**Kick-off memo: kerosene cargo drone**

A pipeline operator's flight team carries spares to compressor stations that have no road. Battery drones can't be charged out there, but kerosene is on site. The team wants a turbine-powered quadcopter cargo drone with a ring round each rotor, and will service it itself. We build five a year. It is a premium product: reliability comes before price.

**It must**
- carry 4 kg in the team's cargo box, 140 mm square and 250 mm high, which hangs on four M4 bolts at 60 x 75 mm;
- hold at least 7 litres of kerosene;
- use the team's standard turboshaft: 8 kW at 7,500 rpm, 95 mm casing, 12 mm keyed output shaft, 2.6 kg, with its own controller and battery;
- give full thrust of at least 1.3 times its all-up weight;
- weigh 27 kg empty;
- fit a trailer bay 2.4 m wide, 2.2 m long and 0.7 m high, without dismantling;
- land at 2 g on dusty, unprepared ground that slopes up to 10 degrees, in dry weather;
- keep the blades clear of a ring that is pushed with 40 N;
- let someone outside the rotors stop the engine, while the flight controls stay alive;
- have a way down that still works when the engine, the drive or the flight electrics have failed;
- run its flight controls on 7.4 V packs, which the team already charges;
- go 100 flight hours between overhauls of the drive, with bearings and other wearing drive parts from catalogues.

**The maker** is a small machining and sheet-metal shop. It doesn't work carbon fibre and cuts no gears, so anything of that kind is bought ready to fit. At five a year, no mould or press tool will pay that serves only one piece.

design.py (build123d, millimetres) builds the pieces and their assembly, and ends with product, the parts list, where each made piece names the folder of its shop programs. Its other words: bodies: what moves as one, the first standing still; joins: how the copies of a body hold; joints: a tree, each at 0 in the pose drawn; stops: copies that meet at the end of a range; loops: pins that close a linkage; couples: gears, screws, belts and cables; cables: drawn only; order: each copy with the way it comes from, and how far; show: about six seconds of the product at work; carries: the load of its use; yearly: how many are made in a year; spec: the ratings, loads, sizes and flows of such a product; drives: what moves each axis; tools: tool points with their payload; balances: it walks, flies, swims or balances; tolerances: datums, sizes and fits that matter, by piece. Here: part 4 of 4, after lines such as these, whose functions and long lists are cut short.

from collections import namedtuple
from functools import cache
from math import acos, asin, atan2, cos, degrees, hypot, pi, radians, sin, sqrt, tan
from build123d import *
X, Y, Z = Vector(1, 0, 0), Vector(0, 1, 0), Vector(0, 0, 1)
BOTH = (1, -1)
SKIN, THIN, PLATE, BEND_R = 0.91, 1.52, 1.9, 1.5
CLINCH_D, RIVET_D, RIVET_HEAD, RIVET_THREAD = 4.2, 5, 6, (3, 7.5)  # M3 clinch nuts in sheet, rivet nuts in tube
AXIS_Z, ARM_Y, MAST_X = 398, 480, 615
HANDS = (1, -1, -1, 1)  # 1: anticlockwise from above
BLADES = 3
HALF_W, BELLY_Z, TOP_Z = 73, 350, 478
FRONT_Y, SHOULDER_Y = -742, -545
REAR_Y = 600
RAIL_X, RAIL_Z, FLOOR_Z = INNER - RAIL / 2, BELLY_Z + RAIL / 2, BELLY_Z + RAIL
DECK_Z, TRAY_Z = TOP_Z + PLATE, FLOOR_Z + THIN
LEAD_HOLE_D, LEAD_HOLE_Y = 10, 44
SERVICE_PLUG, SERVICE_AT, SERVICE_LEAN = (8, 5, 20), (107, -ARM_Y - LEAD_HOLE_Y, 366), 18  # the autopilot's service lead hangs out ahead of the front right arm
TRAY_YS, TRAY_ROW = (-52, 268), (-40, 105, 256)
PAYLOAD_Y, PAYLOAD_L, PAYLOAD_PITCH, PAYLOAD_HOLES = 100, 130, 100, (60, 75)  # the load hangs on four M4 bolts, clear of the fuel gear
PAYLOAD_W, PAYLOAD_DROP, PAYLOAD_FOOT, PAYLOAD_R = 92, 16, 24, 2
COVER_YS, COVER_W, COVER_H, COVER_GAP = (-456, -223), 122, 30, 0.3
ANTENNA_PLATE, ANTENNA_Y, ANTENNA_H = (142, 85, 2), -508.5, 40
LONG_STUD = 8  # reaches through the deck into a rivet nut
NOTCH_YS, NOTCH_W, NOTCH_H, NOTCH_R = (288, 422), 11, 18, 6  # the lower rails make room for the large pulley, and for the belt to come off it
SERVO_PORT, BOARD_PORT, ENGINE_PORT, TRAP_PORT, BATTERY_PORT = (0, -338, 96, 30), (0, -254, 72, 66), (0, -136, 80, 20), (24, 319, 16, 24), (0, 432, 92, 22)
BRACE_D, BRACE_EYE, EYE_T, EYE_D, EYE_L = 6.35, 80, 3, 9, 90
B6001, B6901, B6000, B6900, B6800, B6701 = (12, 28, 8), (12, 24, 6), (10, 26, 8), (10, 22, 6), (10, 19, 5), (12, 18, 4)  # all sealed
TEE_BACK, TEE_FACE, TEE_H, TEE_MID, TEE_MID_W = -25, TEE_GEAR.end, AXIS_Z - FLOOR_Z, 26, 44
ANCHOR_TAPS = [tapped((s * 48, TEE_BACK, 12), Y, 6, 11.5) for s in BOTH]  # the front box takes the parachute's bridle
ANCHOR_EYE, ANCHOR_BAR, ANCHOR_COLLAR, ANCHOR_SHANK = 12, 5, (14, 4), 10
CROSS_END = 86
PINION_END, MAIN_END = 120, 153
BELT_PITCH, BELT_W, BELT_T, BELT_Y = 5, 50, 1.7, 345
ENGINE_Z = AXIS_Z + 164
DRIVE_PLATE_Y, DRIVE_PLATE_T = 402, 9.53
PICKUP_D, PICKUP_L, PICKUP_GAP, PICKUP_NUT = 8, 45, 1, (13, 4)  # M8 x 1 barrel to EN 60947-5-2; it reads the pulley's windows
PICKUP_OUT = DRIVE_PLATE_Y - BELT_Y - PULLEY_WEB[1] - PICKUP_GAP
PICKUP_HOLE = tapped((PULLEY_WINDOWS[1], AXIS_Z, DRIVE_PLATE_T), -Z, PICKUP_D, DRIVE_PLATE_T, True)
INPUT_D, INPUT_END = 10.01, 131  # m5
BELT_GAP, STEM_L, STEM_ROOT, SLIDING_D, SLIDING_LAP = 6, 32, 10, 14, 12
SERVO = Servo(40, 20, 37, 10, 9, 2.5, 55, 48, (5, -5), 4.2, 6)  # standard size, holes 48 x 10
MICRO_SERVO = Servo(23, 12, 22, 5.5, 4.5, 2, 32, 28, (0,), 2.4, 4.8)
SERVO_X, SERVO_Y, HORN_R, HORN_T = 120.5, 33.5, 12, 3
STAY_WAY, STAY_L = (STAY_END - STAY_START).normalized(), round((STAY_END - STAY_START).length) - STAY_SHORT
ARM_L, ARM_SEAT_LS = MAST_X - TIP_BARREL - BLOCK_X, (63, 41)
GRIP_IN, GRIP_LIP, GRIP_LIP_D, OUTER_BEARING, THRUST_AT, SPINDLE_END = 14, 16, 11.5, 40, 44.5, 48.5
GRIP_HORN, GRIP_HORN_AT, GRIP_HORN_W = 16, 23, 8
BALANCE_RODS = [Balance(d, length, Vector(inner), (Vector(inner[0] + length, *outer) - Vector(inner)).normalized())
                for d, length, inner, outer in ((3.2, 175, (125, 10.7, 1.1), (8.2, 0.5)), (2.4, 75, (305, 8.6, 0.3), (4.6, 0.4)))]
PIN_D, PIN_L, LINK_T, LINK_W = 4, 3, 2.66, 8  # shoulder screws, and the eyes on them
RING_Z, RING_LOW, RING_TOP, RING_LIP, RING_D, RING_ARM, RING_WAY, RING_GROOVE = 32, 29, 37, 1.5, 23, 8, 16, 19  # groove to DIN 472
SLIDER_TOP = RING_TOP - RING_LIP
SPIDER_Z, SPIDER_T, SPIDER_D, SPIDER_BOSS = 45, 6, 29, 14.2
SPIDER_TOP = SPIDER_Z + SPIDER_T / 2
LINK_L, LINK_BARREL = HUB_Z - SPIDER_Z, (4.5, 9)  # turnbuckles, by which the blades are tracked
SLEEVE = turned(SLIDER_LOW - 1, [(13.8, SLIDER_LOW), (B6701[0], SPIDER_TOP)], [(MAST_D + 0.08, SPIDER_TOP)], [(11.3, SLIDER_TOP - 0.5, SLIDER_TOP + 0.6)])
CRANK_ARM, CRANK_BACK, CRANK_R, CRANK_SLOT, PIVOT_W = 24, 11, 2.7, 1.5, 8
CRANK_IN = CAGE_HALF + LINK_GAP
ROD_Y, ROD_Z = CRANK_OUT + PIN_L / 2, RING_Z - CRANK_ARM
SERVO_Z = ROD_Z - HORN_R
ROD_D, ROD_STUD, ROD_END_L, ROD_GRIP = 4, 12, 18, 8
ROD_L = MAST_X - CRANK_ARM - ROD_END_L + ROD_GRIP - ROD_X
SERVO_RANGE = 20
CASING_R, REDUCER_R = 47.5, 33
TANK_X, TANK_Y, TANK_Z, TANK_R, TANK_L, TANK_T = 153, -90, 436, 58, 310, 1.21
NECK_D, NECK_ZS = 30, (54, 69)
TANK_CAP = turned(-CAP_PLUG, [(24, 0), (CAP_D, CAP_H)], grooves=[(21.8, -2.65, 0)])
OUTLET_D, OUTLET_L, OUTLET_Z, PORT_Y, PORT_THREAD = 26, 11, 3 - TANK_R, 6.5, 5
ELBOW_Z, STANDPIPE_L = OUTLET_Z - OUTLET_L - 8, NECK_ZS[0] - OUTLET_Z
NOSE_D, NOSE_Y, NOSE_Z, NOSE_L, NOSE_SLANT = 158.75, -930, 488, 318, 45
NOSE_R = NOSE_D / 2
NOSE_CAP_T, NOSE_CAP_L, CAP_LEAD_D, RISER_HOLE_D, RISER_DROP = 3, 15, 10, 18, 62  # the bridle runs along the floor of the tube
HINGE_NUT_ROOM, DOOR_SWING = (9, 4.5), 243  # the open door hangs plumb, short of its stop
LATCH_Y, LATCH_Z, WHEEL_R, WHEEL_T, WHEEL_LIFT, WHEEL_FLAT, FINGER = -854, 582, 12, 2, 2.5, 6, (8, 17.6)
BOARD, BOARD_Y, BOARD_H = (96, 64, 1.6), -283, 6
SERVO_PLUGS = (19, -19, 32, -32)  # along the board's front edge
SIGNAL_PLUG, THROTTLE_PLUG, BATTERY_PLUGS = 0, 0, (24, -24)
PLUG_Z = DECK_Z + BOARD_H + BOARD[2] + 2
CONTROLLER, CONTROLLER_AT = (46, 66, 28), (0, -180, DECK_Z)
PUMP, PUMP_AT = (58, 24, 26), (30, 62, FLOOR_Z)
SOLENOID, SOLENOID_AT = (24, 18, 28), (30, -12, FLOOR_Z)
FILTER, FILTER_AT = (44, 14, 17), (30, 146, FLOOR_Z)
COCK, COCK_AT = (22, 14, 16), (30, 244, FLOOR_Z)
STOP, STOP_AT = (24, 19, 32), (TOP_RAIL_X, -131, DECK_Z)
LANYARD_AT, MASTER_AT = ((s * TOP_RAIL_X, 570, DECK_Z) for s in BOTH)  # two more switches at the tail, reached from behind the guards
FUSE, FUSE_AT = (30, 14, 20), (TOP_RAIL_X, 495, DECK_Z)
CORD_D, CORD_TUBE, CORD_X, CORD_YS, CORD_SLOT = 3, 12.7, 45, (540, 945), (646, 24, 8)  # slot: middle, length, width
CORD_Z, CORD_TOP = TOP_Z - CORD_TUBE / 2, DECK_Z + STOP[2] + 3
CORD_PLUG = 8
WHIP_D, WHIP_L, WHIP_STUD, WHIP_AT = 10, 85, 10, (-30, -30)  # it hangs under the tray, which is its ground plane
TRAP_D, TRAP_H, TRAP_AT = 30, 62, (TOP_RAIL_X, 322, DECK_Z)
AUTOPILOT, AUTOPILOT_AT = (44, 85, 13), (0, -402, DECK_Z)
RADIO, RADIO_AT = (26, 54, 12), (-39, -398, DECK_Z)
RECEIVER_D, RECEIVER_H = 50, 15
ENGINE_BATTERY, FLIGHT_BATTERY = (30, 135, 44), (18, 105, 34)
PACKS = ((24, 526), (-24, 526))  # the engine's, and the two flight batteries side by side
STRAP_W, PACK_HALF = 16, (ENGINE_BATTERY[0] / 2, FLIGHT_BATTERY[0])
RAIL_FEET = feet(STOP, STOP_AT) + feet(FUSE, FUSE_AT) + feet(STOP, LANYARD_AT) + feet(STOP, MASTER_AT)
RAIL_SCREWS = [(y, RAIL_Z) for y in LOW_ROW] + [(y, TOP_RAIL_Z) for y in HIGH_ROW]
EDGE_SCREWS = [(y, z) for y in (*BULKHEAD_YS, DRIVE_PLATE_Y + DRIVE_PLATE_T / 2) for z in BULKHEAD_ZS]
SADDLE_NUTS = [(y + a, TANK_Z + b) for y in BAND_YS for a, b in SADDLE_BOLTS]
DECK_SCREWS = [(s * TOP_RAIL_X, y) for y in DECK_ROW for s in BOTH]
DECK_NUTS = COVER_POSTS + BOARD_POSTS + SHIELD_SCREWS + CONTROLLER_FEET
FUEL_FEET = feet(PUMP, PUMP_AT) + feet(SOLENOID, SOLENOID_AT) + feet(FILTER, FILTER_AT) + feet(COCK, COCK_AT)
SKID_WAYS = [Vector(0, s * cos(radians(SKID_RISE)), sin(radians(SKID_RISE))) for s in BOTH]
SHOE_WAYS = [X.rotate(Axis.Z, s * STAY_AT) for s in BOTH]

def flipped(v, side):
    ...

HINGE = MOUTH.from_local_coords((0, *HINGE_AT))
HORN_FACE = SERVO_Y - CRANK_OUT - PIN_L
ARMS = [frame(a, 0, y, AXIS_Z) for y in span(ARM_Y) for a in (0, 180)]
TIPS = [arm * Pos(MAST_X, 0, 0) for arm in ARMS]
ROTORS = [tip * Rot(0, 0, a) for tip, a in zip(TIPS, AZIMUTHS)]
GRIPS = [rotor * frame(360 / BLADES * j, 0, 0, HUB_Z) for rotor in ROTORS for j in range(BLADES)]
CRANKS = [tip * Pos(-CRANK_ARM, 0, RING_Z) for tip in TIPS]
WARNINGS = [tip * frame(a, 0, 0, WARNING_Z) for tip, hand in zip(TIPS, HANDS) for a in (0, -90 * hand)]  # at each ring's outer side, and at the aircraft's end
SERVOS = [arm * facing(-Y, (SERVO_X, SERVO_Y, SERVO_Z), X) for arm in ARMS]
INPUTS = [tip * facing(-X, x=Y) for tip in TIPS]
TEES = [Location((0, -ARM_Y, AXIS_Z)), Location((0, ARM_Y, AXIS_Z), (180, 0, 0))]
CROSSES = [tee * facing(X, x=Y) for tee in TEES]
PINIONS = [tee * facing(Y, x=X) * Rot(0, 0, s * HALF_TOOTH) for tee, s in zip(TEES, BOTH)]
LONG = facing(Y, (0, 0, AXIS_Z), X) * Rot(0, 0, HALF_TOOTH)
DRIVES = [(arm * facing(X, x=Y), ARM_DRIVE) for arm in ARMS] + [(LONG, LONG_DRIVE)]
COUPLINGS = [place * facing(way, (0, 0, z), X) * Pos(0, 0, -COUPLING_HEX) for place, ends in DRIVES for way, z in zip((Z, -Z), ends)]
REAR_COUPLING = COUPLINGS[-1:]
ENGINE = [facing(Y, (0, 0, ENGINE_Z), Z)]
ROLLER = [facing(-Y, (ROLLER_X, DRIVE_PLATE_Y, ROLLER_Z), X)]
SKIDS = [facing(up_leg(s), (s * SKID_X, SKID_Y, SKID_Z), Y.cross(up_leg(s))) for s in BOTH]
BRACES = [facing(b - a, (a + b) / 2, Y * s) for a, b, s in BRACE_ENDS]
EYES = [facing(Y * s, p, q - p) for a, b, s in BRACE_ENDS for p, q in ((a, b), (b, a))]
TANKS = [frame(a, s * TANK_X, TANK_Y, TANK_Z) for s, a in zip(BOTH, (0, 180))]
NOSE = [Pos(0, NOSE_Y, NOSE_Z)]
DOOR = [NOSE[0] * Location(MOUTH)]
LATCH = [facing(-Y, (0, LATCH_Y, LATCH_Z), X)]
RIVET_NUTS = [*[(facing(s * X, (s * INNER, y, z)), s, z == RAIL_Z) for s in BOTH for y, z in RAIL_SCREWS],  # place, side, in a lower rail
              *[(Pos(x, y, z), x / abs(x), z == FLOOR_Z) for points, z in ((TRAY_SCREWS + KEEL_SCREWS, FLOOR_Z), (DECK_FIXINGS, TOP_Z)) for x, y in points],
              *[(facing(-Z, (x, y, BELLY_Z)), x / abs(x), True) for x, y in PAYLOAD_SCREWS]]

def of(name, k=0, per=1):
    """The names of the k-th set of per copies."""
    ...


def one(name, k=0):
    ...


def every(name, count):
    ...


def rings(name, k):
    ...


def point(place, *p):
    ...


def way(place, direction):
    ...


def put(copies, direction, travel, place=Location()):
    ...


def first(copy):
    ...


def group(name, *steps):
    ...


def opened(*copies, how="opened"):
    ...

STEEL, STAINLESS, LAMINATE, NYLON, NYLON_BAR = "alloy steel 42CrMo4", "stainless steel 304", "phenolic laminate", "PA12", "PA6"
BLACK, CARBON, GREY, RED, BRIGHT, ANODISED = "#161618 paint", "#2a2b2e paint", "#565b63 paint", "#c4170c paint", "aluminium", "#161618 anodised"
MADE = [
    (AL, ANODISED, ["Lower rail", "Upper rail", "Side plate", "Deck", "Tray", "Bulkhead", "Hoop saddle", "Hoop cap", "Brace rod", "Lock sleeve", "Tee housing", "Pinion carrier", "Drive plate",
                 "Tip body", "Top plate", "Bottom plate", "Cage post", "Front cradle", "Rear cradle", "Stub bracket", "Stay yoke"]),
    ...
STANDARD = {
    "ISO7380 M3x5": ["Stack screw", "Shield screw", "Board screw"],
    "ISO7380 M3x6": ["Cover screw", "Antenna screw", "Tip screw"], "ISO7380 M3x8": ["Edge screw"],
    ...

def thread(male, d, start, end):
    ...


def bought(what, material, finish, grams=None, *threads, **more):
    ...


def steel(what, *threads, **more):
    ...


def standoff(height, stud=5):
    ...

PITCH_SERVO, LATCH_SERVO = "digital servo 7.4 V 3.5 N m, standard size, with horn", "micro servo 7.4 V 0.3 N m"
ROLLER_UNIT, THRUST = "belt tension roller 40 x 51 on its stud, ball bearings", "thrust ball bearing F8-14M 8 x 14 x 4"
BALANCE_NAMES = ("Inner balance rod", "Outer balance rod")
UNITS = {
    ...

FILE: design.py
    **{name: bought(f"spiral retaining ring DNH-{bore}, two turns, without lugs", "spring steel", "blackened steel", flexible=True) for name, bore in (("Slider circlip", B6701[1]), ("Pinion circlip", B6001[1]))},
    **{f"{name} bearing {ring}": steel(what) for ring in ("inner", "outer")
       for name, what in (("Steady", "ball bearing R1212 12.7 x 19.05 x 4"), ("Grip", "ball bearing MR148 8 x 14 x 4"), ("Slider", "ball bearing 6701 12 x 18 x 4"))},
    "Thrust grip race": steel(THRUST), "Thrust spindle race": steel(THRUST),
    "Thrust shim": steel("shim washer 11 x 14 x 0.5"), "Spindle washer": steel("washer ISO 7093 M4"),
    **{name: bought("shoulder screw 4 x 3, M3, class 12.9", STEEL, "blackened steel", None, thread(True, 3, (0, 0, 0), (0, 0, -5)))
       for name in ("Horn screw", "Spider screw", "Pivot screw", "Ring screw", "Crank screw", "Rod screw")},
    "Rod end": bought("rod end M3, eye 4 mm", "PA6", "black plastic", None, thread(False, 3, (ROD_END_L, 0, 0), (ROD_END_L - ROD_GRIP - 1, 0, 0))),
    "Pitch link": bought("turnbuckle link with lock nuts, 23 to 25 mm between 4 mm eyes", "stainless steel", "blackened steel"),
    "Push rod": bought(f"carbon push rod 4 x 2 x {ROD_L:.0f} with bonded M3 steel ends", "carbon fibre", CARBON, 9, *[thread(True, 3, (0, 0, z), (0, 0, z + s * ROD_STUD)) for z, s in zip((0, ROD_L), BOTH)]),
    **{name: bought(f"ground tungsten rod ISO 6848 WP {w.d} x {w.length}", "tungsten", CARBON, grams) for name, w, grams in zip(BALANCE_NAMES, BALANCE_RODS, (27, 6.5))},
    "Stay": bought(f"carbon fibre tube 12 x 10 x {STAY_L}, 130 GPa", "carbon fibre", CARBON, 44),
    "Eye bolt": bought(f"eye bolt M3 x {EYE_L}, eye 4.2", "stainless steel", "blackened steel", None, thread(True, 3, (EYE_L - 30, 0, 0), (EYE_L, 0, 0))),
    "Pitch servo": bought(PITCH_SERVO, "aluminium", BLACK, 70), "Servo horn": bought(PITCH_SERVO, "aluminium", BRIGHT, 5, thread(False, 3, (0, HORN_R, HORN_FACE), (0, HORN_R, HORN_FACE - HORN_T))),
    "Latch servo": bought(LATCH_SERVO, "PC", "#2c3a5c plastic", 12), "Latch spline": bought(LATCH_SERVO, "brass", "brass", 1, thread(False, 2, (0, 0, WHEEL_LIFT + 0.5), (0, 0, WHEEL_LIFT - 5.5))),
    "Cover standoff": standoff(COVER_H), "Antenna standoff": standoff(ANTENNA_H, LONG_STUD), "Board standoff": standoff(BOARD_H),
    **{name: bought(f"worm-drive band clamp {size}", "stainless steel", "stainless steel", flexible=name != "Arm band") for name, size in (("Arm band", "25-40"), ("Tank band", "120-140"), ("Nose band", "160-180"))},
    **{name: steel("rivet nut M3, knurled, small countersunk head", thread(False, 3, *[(0, 0, -z) for z in RIVET_THREAD])) for name in ("Rivet nut", "Cord nut")},
    "Engine fuse": bought("blade fuse holder with fuse 32 V 25 A", "PA6", "black plastic", 15),
    "Grommet": bought("cable grommet for a 10 mm hole, bore 6.5", "rubber NBR", "black rubber"),
    "Service plug": bought("keyed cable plug, 4 poles", "PA6", "black plastic", 2),
    "Cap seal": bought("sealing washer 24 x 32 x 1.8 NBR", "rubber NBR", "black rubber"),
    "Steady ring": bought("O-ring 22.4 x 3.55 NBR", "rubber NBR", "black rubber", flexible=True),
    "Ring warning": bought("vinyl label 120 x 30, KEEP CLEAR UNTIL ALL BLADES STAND STILL", "PVC", "#dcb43c plastic"),
    "Stop handle": bought("stop lanyard of coated wire rope 3 mm, with switch clip and handle", "PA6", "#c4170c plastic", 15),
    "Fuel elbow": bought("swivel push-in elbow M5 for 4 mm hose", "brass", "brass", 6, thread(True, 5, (0, 0, 0), (0, 0, -5))),
    "Clunk hose": bought("felt clunk on a soft fuel hose 5 x 2.5, with M5 nipple", "rubber FKM", "black rubber", 15, thread(True, 5, (0, 0, 0), (0, 0, -PORT_THREAD))),
    "Standpipe": bought("tank vent tube 5 x 3 with M5 end", "brass", "brass", None, thread(True, 5, (0, 0, 0), (0, 0, -PORT_THREAD))),
    "Parachute": bought("recovery parachute pack for 45 kg, with spring ejector, its own 7.4 V battery and a trigger unit with a servo output", "fabric", "orange fabric", 880),
    "Whip antenna": bought("whip antenna 868 MHz on an M6 stud, with coaxial lead", "brass", "black rubber", 15, thread(True, 6, (0, 0, 0), (0, 0, WHIP_STUD))),
    "Autopilot": bought("autopilot 5 V 1.5 W with inertial unit and barometer", "ABS", "black plastic", 40),
    "Radio": bought("command and telemetry radio 868 MHz, 5 V 0.7 W, with fail-safe kill output", "ABS", "black plastic", 25),
    "Satellite receiver": bought("satellite receiver with compass 5 V 0.3 W", "ABS", "black plastic", 32),
    "Engine controller": bought("turbine engine controller 9.9 V 20 A with governor and kill input", "ABS", "black plastic", 75),
    "Stop switch": bought("latching stop switch 30 V 20 A", "PA6", "#c9c9c4 plastic", 30),
    "Lanyard switch": bought("lanyard stop switch 30 V 20 A", "PA6", "black plastic", 30),
    "Master switch": bought("two-pole locking switch 30 V 20 A", "PA6", "black plastic", 30),
    "Bubble trap": bought("fuel bubble trap 40 ml", "HDPE", "white plastic", 30, thread(True, 3, (0, 0, 0), (0, 0, -LONG_STUD))),
    "Fuel cock": bought("fuel ball valve 4 mm", "PA6", "blue plastic", 15), "Fuel filter": bought("fuel filter 50 micron 4 mm", "aluminium", BRIGHT, 15),
    "Fuel pump": bought("fuel gear pump 9.9 V 20 W", "aluminium", BLACK, 85), "Fuel solenoid": bought("fuel solenoid valve 9.9 V 2 W, normally closed", "brass", "brass", 30),
    "Engine battery": bought("LiFe battery 9.9 V 3800 mAh with protection and thermistor", "PVC", "black plastic", 330),
    "Flight battery": bought("Li-polymer battery 7.4 V 2600 mAh 25 A with protection and thermistor", "PVC", "black plastic", 120),
    "Engine battery strap": bought("hook-and-loop strap 16 x 200", "fabric", "black fabric"), "Flight battery strap": bought("hook-and-loop strap 16 x 200", "fabric", "black fabric"),
}
pieces = {**{name: {"folder": name.lower().replace(" ", "_"), "material": material, "finish": finish} for material, finish, names in MADE for name in names},
          **{name: {"bought": what} for what, names in STANDARD.items() for name in names}, **UNITS}
for name in ("Leaf screw", "Antenna screw", "Keel screw"):
    pieces[name]["finish"] = "stainless steel"
pieces["Stack screw"].update(material="stainless steel 316", finish="stainless steel")  # A4, set with anti-seize paste: they run at the exhaust's heat
for name, planned in {"Sleeve": thread(True, B6701[0], (0, 0, SPIDER_TOP), (0, 0, SLEEVE.grooves[0][2])),
                      **{f"{hand} spider": thread(False, B6701[0], (0, 0, SLIDER_TOP), (0, 0, SPIDER_TOP)) for hand in ("Clockwise", "Anticlockwise")},
                      "Tank cap": thread(True, 24, (0, 0, TANK_CAP.outside[0][1]), (0, 0, TANK_CAP.grooves[0][1])),
                      "Tank neck": thread(False, 24, (0, 0, NECK_ZS[1]), (0, 0, NECK_ZS[0]))}.items():
    pieces[name]["threads"] = [planned]

bodies, joins, joints, loops, couples, drives, order = {"frame": []}, [], [], [], [], [], []


def join(kind, *pairs):
    joins.extend([a, b, kind] for a, b in pairs)


def bearing(name, k, shaft, housing):  # light push fits (k5 journals, the grips' seats) are drawn at the nominal size
    join("press", (one(name + " inner", k), shaft), (one(name + " outer", k), housing))


def hinge(name, on, place, axis, **more):
    joints.append({"name": name, "type": "hinge", "on": on, "moves": name, "at": point(place, 0, 0, 0), "axis": way(place, axis), **more})


def clinched(name, k, count, sheet):
    join("press", *[(nut, sheet) for nut in of(name, k, count)])
    return of(name, k, count)


def riveted(name, k):
    """A rail with its rivet nuts set."""
    nuts = [(one("Rivet nut", j), place) for j, (place, side, low) in enumerate(RIVET_NUTS) if side == BOTH[k] and low == (name == "Lower rail")]
    outs = (BOTH[k] * X, Z, -Z) if name == "Lower rail" else (BOTH[k] * X, Z)
    rail = ("Lower rail-1", "Left lower rail-1")[k] if name == "Lower rail" else one(name, k)
    join("crimp", *[(nut, rail) for nut, _ in nuts])
    return group(f"{name} {k + 1}", first(rail), *[put([nut for nut, place in nuts if Vector(way(place, Z)).dot(out) > 0.9], out, 10) for out in outs])


TUBE_ENDS = [*every("Coupling", len(COUPLINGS) - 1), "Shaft end-1"]


def drive_tube(k, tube, housing, *more):
    """Couplings bonded and pinned on the tube; its steady bearing in a carrier with an O-ring."""
    pinned = (2 * k, 2 * k + 1)
    for j in pinned:
        join("glue", (TUBE_ENDS[j], tube))
        join("press", (one("Coupling pin", j), TUBE_ENDS[j]))
    join("glue", (one("Steady bearing inner", k), tube))
    join("press", (one("Steady bearing outer", k), one("Steady carrier", k)), (one("Steady ring", k), one("Steady carrier", k)), (one("Steady ring", k), housing))
    place, ends = DRIVES[k]
    order.append(group(f"drive tube {k + 1}", first(tube), put(rings("Steady bearing", k), Z, ends[1] - ends[0], place), put(one("Steady carrier", k), Z, ends[1] - ends[0], place), opened(one("Steady ring", k)),
                       *[step for j in pinned for step in (put(TUBE_ENDS[j], -Z, 20, COUPLINGS[j]), put(one("Coupling pin", j), X, 20, COUPLINGS[j]))], *more))
    return [tube, *[TUBE_ENDS[j] for j in pinned], *of("Coupling pin", k, 2), one("Steady bearing inner", k)]


# undercarriage: TIG welded
join("weld", *[(hoop, skid) for hoop in every("Hoop", 2) for skid in every("Skid", 2)])
join("glue", *[(one("Skid cap", j), one("Skid", j // 2)) for j in range(4)])
join("glue", *[(one("Leg bush", j), one("Hoop", j // 4)) for j in range(len(EYES))])
order.append(group("undercarriage", {"put": every("Hoop", 2)}, *[put(one("Skid", k), -Z, 20, SKIDS[k]) for k in range(2)],
                   *[put(one("Skid cap", j), SKID_WAYS[j % 2], 20, SKIDS[j // 2]) for j in range(4)]))
for k, place in enumerate(BRACES):
    order.append(group(f"brace {k + 1}", first(one("Brace rod", k)), *[put(one(name, 2 * k + j), s * Z, 30, place) for j, s in enumerate((-1, 1)) for name in ("Lock sleeve", "Eye bolt")]))

# T gearboxes and the belt's lower half
for k, (shaft, pinion, cross) in enumerate(zip(("Pinion shaft-1", "Main shaft-1"), PINIONS, CROSSES)):
    for j in (2 * k, 2 * k + 1):
        bearing("Drive bearing", j, one("Cross shaft", k), one("Tee housing", k))
        bearing("Pinion bearing", j, shaft, one("Pinion carrier", k))
    join("snap", (one("Drive circlip", k), shaft), (one("Pinion circlip", k), one("Pinion carrier", k)))
    join("press", *[(dowel, one("Tee housing", k)) for dowel in of("Carrier dowel", k, 2)])
    order += [group(f"pinion {k + 1}", first(shaft), put(one("Tee key", 2 + k), X, 10, pinion), put(one("Tee gear", 2 + k), Z, MAIN_END, pinion)),
              group(f"carrier {k + 1}", first(one("Pinion carrier", k)), put(rings("Pinion bearing", 2 * k + 1), -Z, 80, pinion), put(one("Bearing spacer", k), -Z, 70, pinion),
                    put(rings("Pinion bearing", 2 * k), -Z, 16, pinion), opened(one("Pinion circlip", k)), put(f"@pinion {k + 1}", -Z, MAIN_END, pinion), opened(one("Drive circlip", k))),
              group(f"cross shaft {k + 1}", first(one("Cross shaft", k)), put(one("Tee key", k), X, 10, cross)),
              group(f"gearbox {k + 1}", first(one("Tee housing", k)), put(one("Tee gear", k), Z, 60, pinion), put(f"@cross shaft {k + 1}", -Z, 2 * CROSS_END, cross),
                    put(one("Cross spacer", k), Z, 60, cross), put(rings("Drive bearing", 2 * k), Z, 50, cross), put(rings("Drive bearing", 2 * k + 1), -Z, 50, cross),
                    put(one("Gear shim", k), Z, 50, cross), put(of("Carrier dowel", k, 2), Z, 10, pinion), put(f"@carrier {k + 1}", Z, 30, pinion), put(of("Carrier screw", k, 4), Z, 15, pinion),
                    put(one("Grease nipple", k), -Z, 10), put(one("Breather", k), Z, 10))]
bearing("Pinion bearing", 4, "Clutch drum-1", "Stub bracket-1")
join("snap", ("Drive circlip-3", "Main shaft-1"))
order += [group("drive plate", first("Drive plate-1"), put("Speed pickup-1", Y, 50), put("Pickup nut-1", Y, 25)),
          group("stub bracket", first("Stub bracket-1"), put(rings("Pinion bearing", 4), -Y, 12)),
          group("rear drive", first("@gearbox 2"), put("@drive plate", -Y, 100), put("Pulley key-1", X, 10, PINIONS[1]), put("Large pulley-1", -Y, 85), opened("Drive circlip-3"), put("Belt-1", -Y, 75))]
BOLTED = [put("Sliding coupling-1", Y, 20), put("Coupling screw-1", Y, 25, REAR_COUPLING[0]), put("Coupling nut-1", -Y, 10, REAR_COUPLING[0])]
bodies["long shaft"] = [*drive_tube(4, "Long drive tube-1", "Bulkhead-2", *BOLTED), "Sliding coupling-1", "Coupling screw-1", "Coupling nut-1",
                        "Pinion shaft-1", "Main shaft-1", "Large pulley-1", "Pulley key-1", *every("Drive circlip", 3),
                        *of("Tee gear", 1, 2), *of("Tee key", 1, 2), *every("Pinion bearing inner", 4)]
bodies["engine"] = ["Engine output-1", "Clutch key-1", "Clutch hub-1", "Clutch drum-1", "Pulley key-2", "Small pulley-1", "Pinion bearing inner-5"]
bodies["roller"] = ["Roller-1"]
hinge("engine", "frame", ENGINE[0] * Pos(0, 0, BELT_Y), Z)
hinge("long shaft", "frame", LONG * Pos(0, 0, BELT_Y), Z)
hinge("roller", "frame", ROLLER[0] * Pos(0, 0, BELT_W), -Z)
couples += [{"follows": "long shaft", "drive": "engine", "between": ["Large pulley-1", "Small pulley-1"], "belt": "Belt-1"},
            {"follows": "roller", "drive": "engine", "between": ["Roller-1", "Small pulley-1"], "belt": "Belt-1", "crossed": True}]
drives.append({"joint": "engine", "by": ["Engine gearbox-1", "Engine output-1"], "rated": 10, "peak": 11, "speed": 45000})
SHAFTS = ("front cross shaft", "rear cross shaft")
for k, name in enumerate(SHAFTS):
    bodies[name] = [one("Cross shaft", k), one("Cross spacer", k), one("Tee gear", k), one("Tee key", k), *of("Drive bearing inner", k, 2)]
    hinge(name, "frame", TEES[k], X)
    couples.append({"follows": name, "drive": "long shaft", "ratio": (-1, 1)[k], "between": [one("Tee gear", k), one("Tee gear", 2 + k)]})

# arms
CORNERS = ("front right", "front left", "rear right", "rear left")
BLADE_NAMES = [*of("Anticlockwise blade", 0, 3), *every("Clockwise blade", 6), *of("Anticlockwise blade", 1, 3)]

SPIDERS = ("Anticlockwise spider-1", *every("Clockwise spider", 2), "Anticlockwise spider-2")
for k, corner in enumerate(CORNERS):
    arm, tip, rotor, horn = ARMS[k], TIPS[k], ROTORS[k], -HANDS[k] * GRIP_HORN
    mast, slider, ring, crank, servo, push_rod = (f"{corner} {part}" for part in ("rotor", "slider", "ring", "crank", "pitch", "push rod"))
    bodies[SHAFTS[k // 2]] += [*drive_tube(k, one("Arm drive tube", k), one("Arm tube", k)), one("Input shaft", k), one("Tip gear", k), one("Tip key", k), one("Input circlip", k),
                               one("Input bearing inner", k), one("Tip bearing inner", k)]
    bodies[mast] = [one("Mast", k), one("Tip gear", 4 + k), one("Tip key", 4 + k), one("Tip bearing inner", 4 + k), one("Mast bearing inner", k), one("Hub", k), one("Hub key", k), one("Hub nut", k),
                    *of("Grip bearing inner", k, 6), *[copy for name in ("Thrust spindle race", "Spindle washer", "Spindle screw") for copy in of(name, k, 3)]]
    bodies[slider] = [one("Sleeve", k), SPIDERS[k], one("Guide pin", k), one("Slider bearing inner", k), *of("Spider screw", k, 3)]
    bodies[ring] = [one("Slider ring", k), one("Slider bearing outer", k), one("Slider circlip", k), *of("Ring screw", k, 2)]
    bodies[crank] = [one("Crank", k), one("Crank screw", k)]
    bodies[servo] = [one("Servo horn", k), one("Rod screw", k)]
    bodies[push_rod] = [*of("Rod end", k, 2), one("Push rod", k), one("Rod sleeve", k)]
    hinge(mast, "frame", tip, Z)
    couples.append({"follows": mast, "drive": SHAFTS[k // 2], "ratio": (-1, 1)[k % 2], "between": [one("Tip gear", 4 + k), one("Tip gear", k)]})
    hinge(servo, "frame", SERVOS[k], Z, range=[-SERVO_RANGE, SERVO_RANGE])
    hinge(push_rod, servo, arm * Pos(SERVO_X, ROD_Y, ROD_Z), Y)
    hinge(crank, "frame", CRANKS[k], Y)
    joints.append({"name": slider, "type": "slide", "on": mast, "moves": slider, "at": point(tip, 0, 0, SPIDER_Z), "axis": [0, 0, 1]})
    hinge(ring, slider, tip * Pos(0, 0, RING_Z), Z)
    loops += [{"between": [push_rod, crank], "at": point(tip, -CRANK_ARM, ROD_Y, ROD_Z), "axis": way(tip, Y)},
              {"between": [crank, ring], "type": "slot", "along": way(tip, X), "at": point(tip, 0, CRANK_IN + LINK_T / 2, RING_Z), "axis": way(tip, Y)}]
    drives.append({"joint": servo, "by": [one("Pitch servo", k), one("Servo horn", k)], "rated": 2, "peak": 3.5, "speed": 600})
    bearing("Input bearing", k, one("Input shaft", k), one("Tip body", k))
    bearing("Tip bearing", k, one("Input shaft", k), one("Tip body", k))
    bearing("Tip bearing", 4 + k, one("Mast", k), one("Top plate", k))
    bearing("Mast bearing", k, one("Mast", k), one("Bottom plate", k))
    bearing("Slider bearing", k, one("Sleeve", k), one("Slider ring", k))
    for j in (2 * k, 2 * k + 1):
        join("glue", (one("Stay", j), one("Stay yoke", k)), (one("Stay", j), one("Stay shoe", j)), (one("Push rod", k), one("Rod end", j)))
    join("weld", (one("Guard rim", k), one("Guard", k)))  # TIG stitches
    join("glue", *[(label, one("Guard", k)) for label in of("Ring warning", k, 2)])
    join("glue", (one("Tip gear", k), one("Input shaft", k)), (one("Tip gear", 4 + k), one("Mast", k)))  # retaining compound
    join("glue", *[(one("Gear cover", k), one(name, k)) for name in ("Bottom plate", "Tip body", "Top plate")])  # liquid gasket: neutral-cure silicone, which stays elastic
    join("press", (one("Guide pin", k), SPIDERS[k]), *[(dowel, one("Tip body", k)) for dowel in of("Cage dowel", k, 4)])
    join("snap", (one("Input circlip", k), one("Input shaft", k)), (one("Slider circlip", k), one("Slider ring", k)))
    join("glue", (one("Rod sleeve", k), one("Push rod", k)))
    join("glue", (one("Crank screw", k), one("Crank", k)), (one("Rod screw", k), one("Servo horn", k)), (SPIDERS[k], one("Sleeve", k)),  # thread-locker, as on the rods and in the head
         *[(screw_name, one(host, k)) for name, host in (("Pivot screw", "Top plate"), ("Ring screw", "Slider ring")) for screw_name in of(name, k, 2)])
    join("clamp", (one("Root block", k), one("Arm tube", k)), (one("Arm band", k), one("Arm tube", k)), (one("Arm tube", k), one("Tip body", k)))
    head = []
    for j in range(BLADES * k, BLADES * (k + 1)):
        grip, blade_name, link = GRIPS[j], f"{corner} blade {j % BLADES + 1}", f"{corner} link {j % BLADES + 1}"
        bodies[blade_name] = [*[one(name, j) for name in ("Grip", "Grip spacer", "Thrust shim", "Thrust grip race", "Horn screw", "Blade bolt", "Blade nut", *BALANCE_NAMES)], *of("Grip bearing outer", j, 2), BLADE_NAMES[j]]
        bodies[link] = [one("Pitch link", j)]
        hinge(blade_name, mast, grip * Pos(OUTER_BEARING, 0, 0), X)
        hinge(link, blade_name, grip * Pos(GRIP_HORN_AT - PIN_L / 2, horn, 0), X)
        loops.append({"between": [link, slider], "at": point(grip, GRIP_HORN_AT - PIN_L / 2, horn, -LINK_L), "axis": way(grip, X)})
        join("glue", (one("Spindle screw", j), one("Hub", k)), (one("Horn screw", j), one("Grip", j)), (one("Spider screw", j), SPIDERS[k]))
        join("glue", *[(one(name, j), BLADE_NAMES[j]) for name in BALANCE_NAMES])  # toughened epoxy, on blasted rods in bare grooves
        order.append(group(f"blade {j + 1}", first(BLADE_NAMES[j]), put([one(name, j) for name in BALANCE_NAMES], -Z, 20)))
        for i in (2 * j, 2 * j + 1):
            bearing("Grip bearing", i, one("Hub", k), one("Grip", j))
        order.append(group(f"grip {j + 1}", first(one("Grip", j)), put(rings("Grip bearing", 2 * j), X, 75, grip), put(one("Grip spacer", j), X, 70, grip),
                           put(rings("Grip bearing", 2 * j + 1), X, 60, grip), put(one("Pitch link", j), -X, 5, grip), put(one("Horn screw", j), -X, 15, grip)))
        head += [put(f"@grip {j + 1}", X, 40, grip), put(one("Thrust shim", j), X, 55, grip),
                 put([one("Thrust grip race", j), one("Thrust spindle race", j)], X, 55, grip), put(one("Spindle washer", j), X, 50, grip), put(one("Spindle screw", j), X, 55, grip), put(one("Spider screw", j), X, 10, grip)]
    order += [
        group(f"input {k + 1}", first(one("Input shaft", k)), put(one("Tip key", k), X, 10, INPUTS[k]), put(one("Tip gear", k), -X, INPUT_END, tip)),
        group(f"mast {k + 1}", first(one("Mast", k)), put(one("Tip key", 4 + k), X, 10, rotor), put(one("Tip gear", 4 + k), -Z, 15)),
        group(f"top plate {k + 1}", first(one("Top plate", k)), put(rings("Tip bearing", 4 + k), -Z, 10)),
        group(f"bottom plate {k + 1}", first(one("Bottom plate", k)), put(rings("Mast bearing", k), Z, 10), put(of("Cage post", k, 2), Z, 10), put(of("Cage screw", 6 * k + 5, 2), -Z, 15), put(f"@mast {k + 1}", Z, 10)),
        group(f"ring {k + 1}", first(one("Slider ring", k)), put(rings("Slider bearing", k), -Z, 10), opened(one("Slider circlip", k)),
              put(one("Sleeve", k), -Z, 22), put(SPIDERS[k], Z, 15), put(one("Guide pin", k), Z, 10)),
        group(f"arm {k + 1}", first(one("Tip body", k)), put(of("Cage dowel", 2 * k, 2), Z, 10), put(of("Cage dowel", 2 * k + 1, 2), -Z, 10),
              put(rings("Input bearing", k), X, 12, tip), put(rings("Tip bearing", k), -X, 10, tip), put(f"@input {k + 1}", X, INPUT_END, tip),
              opened(one("Input circlip", k)), put(f"@bottom plate {k + 1}", -Z, 120), put(of("Cage screw", 6 * k + 3, 2) + of("Cage screw", 6 * k + 4, 2), -Z, 15),
              put(one("Gear cover", k), Z, 110), put(f"@top plate {k + 1}", Z, 70), put(of("Cage screw", 2 * k, 6), Z, 15),
              put(one("Grease nipple", 2 + k), -Z, 10), put(one("Breather", 2 + k), Z, 10), put(f"@ring {k + 1}", Z, 60), put(one("Crank", k), -X, 50, tip),
              *[put([one("Pivot screw", 2 * k + j), one("Ring screw", 2 * k + j)], s * Y, 10, tip) for j, s in enumerate(BOTH)],
              put(one("Hub key", k), X, 10, rotor), put(one("Hub", k), Z, 35), put(one("Hub nut", k), Z, 12), *head,
              put(f"@drive tube {k + 1}", -X, 20, tip), put(one("Arm tube", k), -X, ARM_L + 40, tip), put(one("Arm band", k), -X, ARM_L + 40, tip), put(one("Tip screw", k), -Z, 10), put(one("Root block", k), -X, 100, tip)),
        group(f"push rod {k + 1}", first(one("Push rod", k)), put(one("Rod sleeve", k), -X, ROD_L / 2, arm),
              put(one("Rod end", 2 * k), -X, 12, arm), put(one("Rod end", 2 * k + 1), X, 12, arm)),
        group(f"servo {k + 1}", {"put": [one("Pitch servo", k), one("Servo horn", k)]}, put(f"@push rod {k + 1}", -Y, 10, arm), put(one("Rod screw", k), -Y, 10, arm)),
        group(f"guard ring {k + 1}", first(one("Guard", k)), put(one("Guard rim", k), Z, 10), *[put(one("Ring warning", j), X, 10, WARNINGS[j]) for j in (2 * k, 2 * k + 1)]),
        group(f"guard {k + 1}", first(one("Stay yoke", k)),
              *[put(one(name, 2 * k + j), flipped(STAY_WAY, s), 30, tip) for j, s in enumerate(BOTH) for name in ("Stay", "Stay shoe")],
              put(f"@guard ring {k + 1}", Z, 30), *[put(one("Shoe screw", 2 * k + j), u, 12, tip) for j, u in enumerate(SHOE_WAYS)])]

# tanks: TIG welded
for k, place in enumerate(TANKS):
    parts = [*of("Tank dome", k, 2), one("Tank neck", k), one("Tank outlet", k)]
    join("weld", *[(part, one("Tank shell", k)) for part in parts])
    join("clamp", *[(one("Tank band", j), part) for j in (2 * k, 2 * k + 1) for part in (one("Tank shell", k), one("Tank saddle", j))])
    order.append(group(f"tank {k + 1}", first(one("Tank shell", k)), *[put(part, direction, 15, place) for part, direction in zip(parts, (Y, -Y, Z, -Z))],
                       put(of("Fuel elbow", k, 2), -Z, 10), opened(one("Clunk hose", k), how="threaded"), put(one("Standpipe", k), Z, 135), put(one("Cap seal", k), Z, 10), put(one("Tank cap", k), Z, 15)))

# nose
bodies["door"] = ["Nose door-1", "Hinge leaf-1", *every("Leaf screw", 2), *every("Leaf nut", 2)]
bodies["latch"] = ["Latch spline-1", "Latch wheel-1", "Wheel screw-1"]
hinge("latch", "frame", LATCH[0], Z, range=[0, 180])
hinge("door", "frame", NOSE[0] * Pos(HINGE), X, range=[0, DOOR_SWING], after={"latch": 180}, holds_by=["Latch wheel-1", "Nose door-1"])
drives.append({"joint": "latch", "by": ["Latch servo-1", "Latch spline-1"], "rated": 0.2, "peak": 0.3, "speed": 500})
join("glue", ("Nose cap-1", "Nose tube-1"), ("Latch mount-1", "Nose tube-1"), ("Hinge pin-1", "Hinge base-1"))
join("glue", ("Parachute-1", "Nose cap-1"))  # a hook-and-loop pad, so that the pack comes out for repacking
join("press", ("Latch wheel-1", "Latch spline-1"))  # splined, and held by its screw; the teeth are left out
join("clamp", *[(band, part) for band in every("Nose band", 2) for part in ("Nose tube-1", "Nose saddle-1")])
order += [group("door", first("Nose door-1"), put("Hinge leaf-1", Z, 10, DOOR[0]), put(every("Leaf screw", 2), Z, 15, DOOR[0]), put(every("Leaf nut", 2), -Z, 10, DOOR[0])),
          group("nose", first("Nose tube-1"), put("Nose cap-1", Y, 20), put("Parachute-1", -Y, 400), put("Hinge base-1", -Z, 10), put(every("Hinge screw", 2), Z, 15), put(every("Hinge nut", 2), -Z, 10),
                put("@door", Z, 30, DOOR[0]), put("Hinge pin-1", X, 25), put("Latch mount-1", Z, 10), put(["Latch servo-1", "Latch spline-1"], -Y, 25), put(every("Latch screw", 2), -Y, 10),
                put("Latch wheel-1", -Y, 10), put("Wheel screw-1", -Y, 10))]

# engine, deck and tray
ENGINE_PARTS = [f"Engine {part}-1" for part in ("starter", "intake screen", "casing", "combustor", "collector", "gearbox", "output")]
join("clamp", ("Front strap-1", "Engine casing-1"), ("Rear strap-1", "Engine gearbox-1"))
join("glue", ("Torque screw-1", "Engine gearbox-1"),  # thread-locker on the engine mount's short screws
     *[(name, cradle) for k, cradle in enumerate(("Front cradle-1", "Rear cradle-1")) for name in of("Strap screw", k, 2) + of("Cradle screw", k, 2)])
join("press", ("Clutch hub-1", "Engine output-1"))
join("tie", ("Engine battery strap-1", "Engine battery-1"), ("Engine battery strap-1", "Deck-1"),
     *[("Flight battery strap-1", part) for part in (*every("Flight battery", 2), "Deck-1")])
join("glue", *[(pad, "Deck-1") for pad in every("Battery pad", 2)])
join("crimp", *[(nut, "Cord tube-1") for nut in every("Cord nut", 2)])
join("glue", ("Stop handle-1", "Cord tube-1"))  # a small dab of silicone, which a pull by hand tears
join("glue", *[(unit, "Deck-1") for unit in ("Autopilot-1", "Radio-1", "Satellite receiver-1")])  # foam tape, which is not drawn
order += [
    group("engine", {"put": ENGINE_PARTS}, put("Clutch key-1", Z, 10), put(["Clutch hub-1", "Clutch drum-1"], Y, 30), put("Pulley key-2", Z, 10), put("Small pulley-1", Y, 85),
          *[step for k, s in enumerate(BOTH) for step in (put(one("Exhaust stack", k), Z, 25), put(of("Stack screw", k, 2), s * Y, 8))]),
    group("tray", first("Tray-1"), put(clinched("Tray nut", 0, len(FUEL_FEET), "Tray-1"), Z, 5), put("Whip antenna-1", -Z, 15), put("Whip nut-1", Z, 12)),
    *[group(f"side plate {k + 1}", first(one("Side plate", k)), put(clinched("Side nut", k, len(SADDLE_NUTS), one("Side plate", k)), -s * X, 5)) for k, s in enumerate(BOTH)],
    *[riveted(name, k) for name in ("Lower rail", "Upper rail") for k in range(2)],
    group("cord tube", first("Cord tube-1"), put(every("Cord nut", 2), Z, 10)),
    group("deck", first("Deck-1"), put(clinched("Deck nut", 0, len(DECK_NUTS), "Deck-1"), -Z, 5), put("@cord tube", -Z, 10), put(every("Cord screw", 2), Z, 15),
          put(["Front cradle-1", "Rear cradle-1", "Heat shield-1", "Autopilot-1", "Radio-1", "Satellite receiver-1", "Engine controller-1"], Z, 10),
          put(every("Cradle screw", 4), -Z, 15), put(every("Shield screw", 4) + every("Controller screw", 2) + every("Board standoff", 4) + every("Cover standoff", 4), Z, 35),
          put("Power board-1", Z, 10), put(every("Board screw", 4), Z, 10)),
    first("@undercarriage"),
    *[step for k, place in enumerate(BRACES) for step in (put(of("Leg bush", k, 2), X, 30, place), put(f"@brace {k + 1}", X, 15, place), put(of("Brace screw", k, 2), X, 40, place), put(of("Brace nut", k, 2), -X, 10, place))],
    put(every("Hoop saddle", 4), Z, 20), put("@Lower rail 1", Z, 10), put("@Lower rail 2", Z, 10), put(every("Hoop cap", 4), -Z, 30),
    put(every("Hoop screw", 8), Z, 70), put("@tray", Z, 100), put(every("Tray screw", 6), Z, 15),
    put(["Fuel cock-1", "Fuel filter-1", "Fuel pump-1", "Fuel solenoid-1"], -Z, 70), put(every("Tray unit screw", 8), -Z, 35), put("Payload cradle-1", -Z, 20), put(every("Payload screw", 4), -Z, 25),
    put("Nose saddle-1", Z, 10), put(every("Keel screw", 6), Z, 15),
    put("@gearbox 1", Z, 30), put(every("Anchor eye", 2), -Y, 15), put(every("Bulkhead", 2), Z, 20), put("@drive tube 5", Y, 760), {"put": ["@rear drive"], "path": [[0, SLIDING_LAP + 2, 0], [0, 0, 150]]}, put("Bulkhead-3", Z, 20),
    *[step for k, s in enumerate(BOTH) for step in (put(f"@Upper rail {k + 1}", Z, 20), put(f"@side plate {k + 1}", s * X, 20),
                                                    put(of("Rail screw", k, len(RAIL_SCREWS)) + of("Edge screw", k, len(EDGE_SCREWS)), s * X, 15))],
    put("@deck", Z, 120), put(every("Deck screw", len(DECK_SCREWS)) + every("Antenna standoff", 4) + ["Stop switch-1", "Lanyard switch-1", "Master switch-1", "Engine fuse-1"], Z, 15),
    put(every("Rail unit screw", len(RAIL_FEET)), Z, 45),
    {"put": ["@engine"], "path": [[0, -77, 0], [0, 0, 120]]}, put(["Front strap-1", "Rear strap-1"], Z, 60), put(every("Strap screw", 4) + ["Torque screw-1"], Z, 15),
    put("@stub bracket", Y, 15), put(every("Bracket washer", 4), Y, 10), put(every("Bracket screw", 4), Y, 25),
    put(["Roller stud-1", "Roller-1"], -Y, 21), put("Roller washer-1", Y, 12), put("Roller nut-1", Y, 12), put("Bubble trap-1", Z, 10)]
for k, s in enumerate(BOTH):
    order += [put(of("Tank saddle", k, 2), s * X, 10), put(of("Saddle screw", k, 8), s * X, 25), put(f"@tank {k + 1}", s * X, 30), opened(*of("Tank band", k, 2), how="threaded")]
join("snap", ("Grommet-5", "Side plate-1"))
order.append(put("Grommet-5", X, 10))
for k, arm in enumerate(ARMS):
    join("snap", (one("Grommet", k), one("Side plate", k % 2)))
    order += [put(one("Grommet", k), X, 10, arm), put(one("Root fitting", k), X, 45, arm), put(of("Root screw", k, 4), X, 20, arm), put(f"@arm {k + 1}", X, 100, arm), put(one("Clocking screw", k), Z, 12), put(of("Pinch screw", k, 2), -Y, 40, arm),
              put(f"@servo {k + 1}", Y, 30, arm), put(of("Servo screw", k, 4), Y, 35, arm), put(one("Crank screw", k), Y, 10, arm),
              put(f"@guard {k + 1}", Z, 100), put(of("Guard screw", k, 2), X, 20, arm)]
    for j in range(BLADES * k, BLADES * (k + 1)):
        order += [{"put": [f"@blade {j + 1}"], "path": [way(GRIPS[j], Y * 30), [0, 0, 60]]}, put(one("Blade bolt", j), Z, 30),
                  {"put": [one("Blade nut", j)], "path": [[0, 0, -11], way(GRIPS[j], Y * 60)]}]
order += [put("@nose", Z, 100), opened(*every("Nose band", 2), how="threaded"), put(["Avionics cover-1", "Antenna plate-1"], Z, 40), put(every("Cover screw", 4) + every("Antenna screw", 4), Z, 10),
          put(every("Battery pad", 2) + ["Service plug-1"], Z, 10), put(["Engine battery-1", "Flight battery-1"], Z, 10), put("Flight battery-2", Z, 40), opened("Engine battery strap-1", "Flight battery strap-1", how="threaded"), put("Stop handle-1", Y, 30)]


def lead(d, finish, *corners):
    """A cable or hose on the frame: straight runs between the corners, bends of four diameters."""
    corners = [Vector(corner) for corner in corners]
    ways = [(b - a).normalized() for a, b in zip(corners, corners[1:])]
    stations = [(corners[0], ways[0])]
    for corner, before, after in zip(corners[1:], ways, ways[1:]):
        reach = 4 * d * tan(radians(before.get_angle(after) / 2))
        stations += [(corner - before * reach, before), (corner + after * reach, after)]
    stations.append((corners[-1], ways[-1]))
    return {"d": d, "finish": finish, "through": [["frame", [round(v, 2) for v in p], [round(v, 4) for v in u]] for p, u in stations]}


def past_belt(side, y, z):
    """Forward from y, laced close to the side plate, and back to the lane ahead of the belt."""
    return (side * BELT_LANE_X, y, z), (side * BELT_LANE_X, NOTCH_YS[0], z), (side * LANE_X, TRAY_YS[1], z)


def servo_lead(k):
    """From the servo through the side plate, along the fuselage and up to its plug."""
    arm, x, side = ARMS[k], SERVO_PLUGS[k], BOTH[k % 2]
    z, inboard = LANE_ZS[0] if k > 1 else LANE_ZS[2], SERVO_X + SERVO.offset - SERVO.length / 2
    outside = [point(arm, *p) for p in ((inboard, SERVO_Y + 28, SERVO_Z), (inboard - 7, SERVO_Y + 28, SERVO_Z), (HALF_W + 10, LEAD_HOLE_Y, 0), (LANE_X + 2, LEAD_HOLE_Y, 0))]
    y, rise = outside[-1][1], SERVO_PORT[1] - 4
    inside = past_belt(side, y, z) if k > 1 else [(side * LANE_X, y, z)]
    return lead(2.5, "black rubber", *outside, *inside, (side * LANE_X, rise + (40 if k > 1 else -40), z), (x, rise, z), (x, rise, PLUG_Z), (x, BOARD_FRONT, PLUG_Z))


def battery_lead(x, lift, z, *onward):
    """From the master switch down into the fuselage."""
    y = BATTERY_PORT[1]
    return lead(4, "red rubber", (x, ends(STOP, MASTER_AT)[0], DECK_Z + lift), (x, 460, DECK_Z + lift), (x + 32, y - 2, DECK_Z + lift + 6), *past_belt(-1, y - 4, z), *onward)


def fuel_hose(*corners):
    return lead(4, "#d9dbd2 plastic", *corners)


def elbow(side, port):
    """The mouth of a tank's elbow: port -1 under its clunk, 1 under its standpipe."""
    return side * (TANK_X - 12), TANK_Y + side * port * PORT_Y, TANK_Z + ELBOW_Z


def radio_lead(x, *onward):
    y = SERVO_PORT[1] - 10
    return lead(2.5, "black rubber", (x, RADIO_AT[1] + RADIO[1] / 2, DECK_Z + 7), (x, y, DECK_Z + 7), (x, y, 448), *onward)


def round_nose(angle, y):
    """Just off the nose tube, that far round from its top."""
    return (Z * (NOSE_R + 3.5)).rotate(Axis.Y, angle) + Vector(0, y, NOSE_Z)


def ends(size, at):
    """y of a unit's front and rear face."""
    return at[1] - size[0] / 2, at[1] + size[0] / 2


def controller_lead(d, x, *onward):
    return lead(d, "black rubber", (x, CONTROLLER_YS[1], DECK_Z + 12), (x, ENGINE_PORT[1], DECK_Z + 12), *onward)


LANE_X, BELT_LANE_X, LANE_ZS, BELLY_LANE_Z = 55, 59, (442, 436, 430), 368
BOARD_FRONT, BOARD_REAR = BOARD_Y - BOARD[1] / 2, BOARD_Y + BOARD[1] / 2
CONTROLLER_YS, FUEL_X, FUEL_Z = ends(CONTROLLER, CONTROLLER_AT), PUMP_AT[0], FLOOR_Z - 11
LATCH_LEAD_Y, BATTERY_RISE = LATCH_Y + MICRO_SERVO.height + 12, BOARD_REAR + 22
FEED, FILL, DRAW, VENT = elbow(1, -1), elbow(1, 1), elbow(-1, -1), elbow(-1, 1)
UNDER_RAILS, CAP_Y, ANCHOR_Y = BELLY_Z - 8, NOSE_Y + NOSE_L, TEE_BACK - ARM_Y - ANCHOR_EYE - 2 * ANCHOR_BAR - 1
# Supply rails
#   7.4 V, 13 A at stall: two flight batteries of 25 A each, leads of 1.5 mm2 through the two-pole master switch to J1 and J2;
#     each has a 15 A fuse and an ideal diode on the power board, so either carries the whole load and neither feeds the other
#   5 V, 2 A: step-down converter on the power board, with a 2 A fuse and a diode of its own from each battery; through J3 to autopilot, radio and satellite receiver
#   9.9 V, 20 A: engine battery, leads of 2.5 mm2 through the lanyard switch, a 25 A fuse and the stop switch to the engine controller
#   7.4 V, 1 A: the parachute's own battery, for its trigger unit, its ejector and the latch servo
# Drives and sensors; every plug is keyed, and those on the board latch
#   pitch servos (3 A at stall, own potentiometer): J5 to J8, three-core leads of 0.5 mm2; both batteries' voltages: to the autopilot by J3
#   latch servo (0.7 A): from the parachute's trigger unit, which opens the latch and frees the ejector 0.5 s later, at the autopilot's order or by its own fall sensor
#   engine (starter, igniter, thermocouple, spool pickup), pump (2 A) and solenoid: from the engine controller, which takes its order from J4
#   rotor speed pickup: to the engine controller's governor; radio: coaxial lead to the whip, kill line straight to the engine controller
#   stop switch (rotors at rest) and lanyard switch (pulled by a cord from outside the rotors): each cuts the controller's supply,
#     so the pump stops and the solenoid shuts; pitch control stays alive
# Each lead is drawn as one sheath for all its cores, without plugs, lacing to the frame or braid at the windows
cables = [
    *[servo_lead(k) for k in range(len(ARMS))],
    lead(2.5, "black rubber", (0, LATCH_Y + MICRO_SERVO.height, LATCH_Z), (0, LATCH_LEAD_Y, LATCH_Z), *[round_nose(angle, LATCH_LEAD_Y) for angle in (-16, -36, -56, -76)],
         round_nose(-76, CAP_Y + 16), (-2, CAP_Y + 16, NOSE_Z), (-2, CAP_Y, NOSE_Z)),
    lead(2.5, "black rubber", (14, AUTOPILOT_AT[1] + AUTOPILOT[1] / 2, PLUG_Z), (14, SERVO_PORT[1] - 10, PLUG_Z), (14, SERVO_PORT[1] - 10, LANE_ZS[0]), (LANE_X, SERVICE_AT[1], LANE_ZS[0]),
         (LANE_X + 2, SERVICE_AT[1], AXIS_Z), (HALF_W + 8, SERVICE_AT[1], AXIS_Z), (SERVICE_AT[0] - 6, SERVICE_AT[1], SERVICE_AT[2] + 16), SERVICE_AT),
    lead(2.5, "black rubber", (2, CAP_Y, NOSE_Z), (2, CAP_Y + 24, NOSE_Z), (34, SHOULDER_Y - 8, PLUG_Z), (34, AUTOPILOT_AT[1] - 24, PLUG_Z), (AUTOPILOT[0] / 2, AUTOPILOT_AT[1] - 24, PLUG_Z)),
    # the parachute's bridle: two aramid legs of 15 kN, in a chafe sleeve through the tube, each looped through its eye
    *[lead(6, "black fabric", (s * 3.5, CAP_Y, NOSE_Z - RISER_DROP), (s * 3.5, CAP_Y + 18, NOSE_Z - RISER_DROP), (h.at.X, ANCHOR_Y - 22, AXIS_Z + h.at.Z), (h.at.X, ANCHOR_Y, AXIS_Z + h.at.Z))
      for s, h in zip(BOTH, ANCHOR_TAPS)],
    lead(4, "red rubber", (PACKS[1][0] - PACK_HALF[1], MASTER_AT[1], DECK_Z + 22), (MASTER_AT[0] + STOP[1] / 2, MASTER_AT[1], DECK_Z + 22)),
    lead(4, "red rubber", *[(x, y, DECK_Z + 22) for x, y in ((PACKS[1][0] + PACK_HALF[1] / 2, PACKS[1][1] + FLIGHT_BATTERY[1] / 2), (PACKS[1][0] + PACK_HALF[1] / 2, REAR_Y),
                                                              (MASTER_AT[0], REAR_Y), (MASTER_AT[0], ends(STOP, MASTER_AT)[1]))]),
    *[battery_lead(MASTER_AT[0] + s * 3, 15 - s * 3, z, (-LANE_X, BATTERY_RISE + 60, z), (x, BATTERY_RISE, z), (x, BATTERY_RISE, PLUG_Z), (x, BOARD_REAR, PLUG_Z))
      for s, z, x in zip(BOTH, LANE_ZS[:0:-1], BATTERY_PLUGS)],
    lead(4, "red rubber", (PACKS[0][0] + PACK_HALF[0], LANYARD_AT[1], DECK_Z + 22), (LANYARD_AT[0] - STOP[1] / 2, LANYARD_AT[1], DECK_Z + 22)),
    lead(4, "red rubber", (FUSE_AT[0], ends(STOP, LANYARD_AT)[0], DECK_Z + 12), (FUSE_AT[0], ends(FUSE, FUSE_AT)[1], DECK_Z + 12)),
    # the stop cord, from under the lanyard switch's knob to its handle; the clip is left out
    lead(CORD_D, "red rubber", (LANYARD_AT[0], LANYARD_AT[1] + 3, CORD_TOP), (CORD_X, REAR_Y + 15, CORD_TOP), (CORD_X, CORD_SLOT[0] + 4, CORD_Z), (CORD_X, CORD_YS[1] - CORD_PLUG, CORD_Z)),
    lead(4, "red rubber", (FUSE_AT[0], ends(FUSE, FUSE_AT)[0], DECK_Z + 12), (FUSE_AT[0], 460, DECK_Z + 12), (26, BATTERY_PORT[1] - 2, DECK_Z + 18), *past_belt(1, BATTERY_PORT[1] - 4, LANE_ZS[1]),
         (LANE_X, -75, LANE_ZS[1]), (32, ENGINE_PORT[1], LANE_ZS[1]), (32, ENGINE_PORT[1], DECK_Z + 20), (STOP_AT[0] - STOP[1] / 2, ENGINE_PORT[1], DECK_Z + 20)),
    lead(4, "red rubber", (STOP_AT[0], ends(STOP, STOP_AT)[0], DECK_Z + 20), (STOP_AT[0], CONTROLLER_AT[1], DECK_Z + 20), (CONTROLLER[1] / 2, CONTROLLER_AT[1], DECK_Z + 20)),
    lead(4, "black rubber", (SIGNAL_PLUG, AUTOPILOT_AT[1] + AUTOPILOT[1] / 2, PLUG_Z), (SIGNAL_PLUG, BOARD_FRONT, PLUG_Z)),
    lead(2.5, "black rubber", (THROTTLE_PLUG, BOARD_REAR, PLUG_Z), (THROTTLE_PLUG, CONTROLLER_YS[0], PLUG_Z)),
    lead(2.5, "black rubber", (0, ANTENNA_Y + RECEIVER_D / 2, DECK_Z + 7), (0, AUTOPILOT_AT[1] - AUTOPILOT[1] / 2, DECK_Z + 7)),
    lead(2.5, "black rubber", (RADIO_AT[0], RADIO_AT[1] - RADIO[1] / 2, DECK_Z + 7), (RADIO_AT[0], AUTOPILOT_AT[1] - 36, DECK_Z + 7), (-AUTOPILOT[0] / 2, AUTOPILOT_AT[1] - 36, DECK_Z + 7)),
    radio_lead(-44, (-44, -200, 448), (-14, ENGINE_PORT[1], 448), (-14, ENGINE_PORT[1], DECK_Z + 12), (-14, CONTROLLER_YS[1], DECK_Z + 12)),
    radio_lead(-39, (-44, -240, 410), (-44, -75, 410), (*WHIP_AT, 410), (*WHIP_AT, FLOOR_Z + WHIP_STUD)),
    lead(4, "black rubber", (24, CONTROLLER_AT[1] - 14, DECK_Z + CONTROLLER[2]), (24, CONTROLLER_AT[1] - 14, ENGINE_Z - 30), (36, -146, ENGINE_Z - 28), (34, -124, ENGINE_Z - 32)),
    *[controller_lead(2.5, x, (x, ENGINE_PORT[1], 440), (22, y, 420), (22, y, BELLY_LANE_Z), (lane, y + 50, BELLY_LANE_Z), (lane, place[1], BELLY_LANE_Z - 6), (FUEL_X - size[1] / 2, place[1], BELLY_LANE_Z - 6))
      for x, y, lane, size, place in ((-4, -122, 2, PUMP, PUMP_AT), (4, -114, 8, SOLENOID, SOLENOID_AT))],

    controller_lead(2.5, 12, (12, ENGINE_PORT[1], LANE_ZS[2]), (LANE_X, -100, LANE_ZS[2]), *past_belt(1, 416, LANE_ZS[2])[::-1],
                    (LANE_X, 434, 414), (PICKUP_HOLE.at.X, 434, AXIS_Z), (PICKUP_HOLE.at.X, DRIVE_PLATE_Y + PICKUP_L - PICKUP_OUT, AXIS_Z)),
    fuel_hose(VENT, (-112, *VENT[1:]), (-112, VENT[1], BELLY_Z - 20)),
    fuel_hose(DRAW, (-104, *DRAW[1:]), (-82, DRAW[1], UNDER_RAILS), (82, FILL[1], UNDER_RAILS), (104, *FILL[1:]), FILL),
    fuel_hose(FEED, (104, *FEED[1:]), (96, -135, 395), (36, -135, 395), (42, -85, 412), (42, 200, 412), (38, 295, 428),
              (TRAP_PORT[0], TRAP_AT[1], 428), (TRAP_PORT[0], TRAP_AT[1], DECK_Z + 20), (TRAP_AT[0] - TRAP_D / 2, TRAP_AT[1], DECK_Z + 20)),
    fuel_hose((TRAP_AT[0] - 12, TRAP_AT[1] - 9, DECK_Z + 12), (TRAP_PORT[0], TRAP_AT[1] - 9, DECK_Z + 12), (TRAP_PORT[0], TRAP_AT[1] - 9, 462), (FUEL_X - 4, 278, 455), (FUEL_X, 278, FUEL_Z), (FUEL_X, ends(COCK, COCK_AT)[1], FUEL_Z)),
    *[fuel_hose((FUEL_X, ends(*a)[0], FUEL_Z), (FUEL_X, ends(*b)[1], FUEL_Z))
      for a, b in (((COCK, COCK_AT), (FILTER, FILTER_AT)), ((FILTER, FILTER_AT), (PUMP, PUMP_AT)), ((PUMP, PUMP_AT), (SOLENOID, SOLENOID_AT)))],
    fuel_hose((FUEL_X, ends(SOLENOID, SOLENOID_AT)[0], FUEL_Z - 6), (FUEL_X, -84, FUEL_Z - 6), (-26, -100, FUEL_Z - 6), (-26, -112, 430), (-32, ENGINE_PORT[1], 452), (-32, ENGINE_PORT[1], DECK_Z + 14),
              (-58, -190, 540), (-100, -150, 545), (-92, -80, 548), (-72, -40, 552), (-CASING_R + 0.5, -30, 555)),
]
product = {
    "name": "Turbine quadrotor with collective pitch",
    "yearly": 5,
    "pieces": pieces, "bodies": bodies, "joins": joins, "joints": joints, "loops": loops, "couples": couples, "drives": drives, "cables": cables, "order": order,
    "stops": [{"joint": "door", "at": 0, "between": ["Nose door-1", "Nose tube-1"]}, {"joint": "door", "at": DOOR_SWING, "between": ["Hinge leaf-1", "Hinge base-1"]}],
    "balances": True,
    # Each pair is clamped in line and its dowel holes are reamed through both pieces, which then stay together.
    "tolerances": {"together": [["Tee housing", "Pinion carrier"], ["Tip body", "Top plate"], ["Tip body", "Bottom plate"]]},
    "carries": [{"on": ["Payload cradle-1"], "newtons": 40}, {"on": every("Tank shell", 2), "newtons": 62}],  # payload and fuel
    "tools": [{"on": "Payload cradle-1", "at": [0, PAYLOAD_Y, BELLY_Z - PAYLOAD_DROP - THIN / 2], "payload_kg": 4}],
    "show": [{"move": {"engine": 1080}, "seconds": 1.5, "steady": True},
             {"move": {"engine": 3240, **{f"{corner} pitch": -SERVO_RANGE for corner in CORNERS}}, "seconds": 1.5, "steady": True},
             {"move": {"engine": 5400, **{f"{corner} pitch": SERVO_RANGE for corner in CORNERS}}, "seconds": 1.5, "steady": True},
             {"move": {"latch": 180, **{f"{corner} pitch": 0 for corner in CORNERS}}, "seconds": 0.7}, {"move": {"door": 225}, "seconds": 1}],
    "spec": {"grams": 27000, "volts": 7.4,
             "loads": [{"joint": f"{corner} rotor", "newton_metres": 7.5} for corner in CORNERS],  # each takes a quarter of the engine's power
             "flows": [{"of": "kerosene", "bar": 0.1, "in": point(tank, -10, PORT_Y, ELBOW_Z), "out": point(tank, -10, -PORT_Y, ELBOW_Z), "bore": 2} for tank in TANKS]},
}
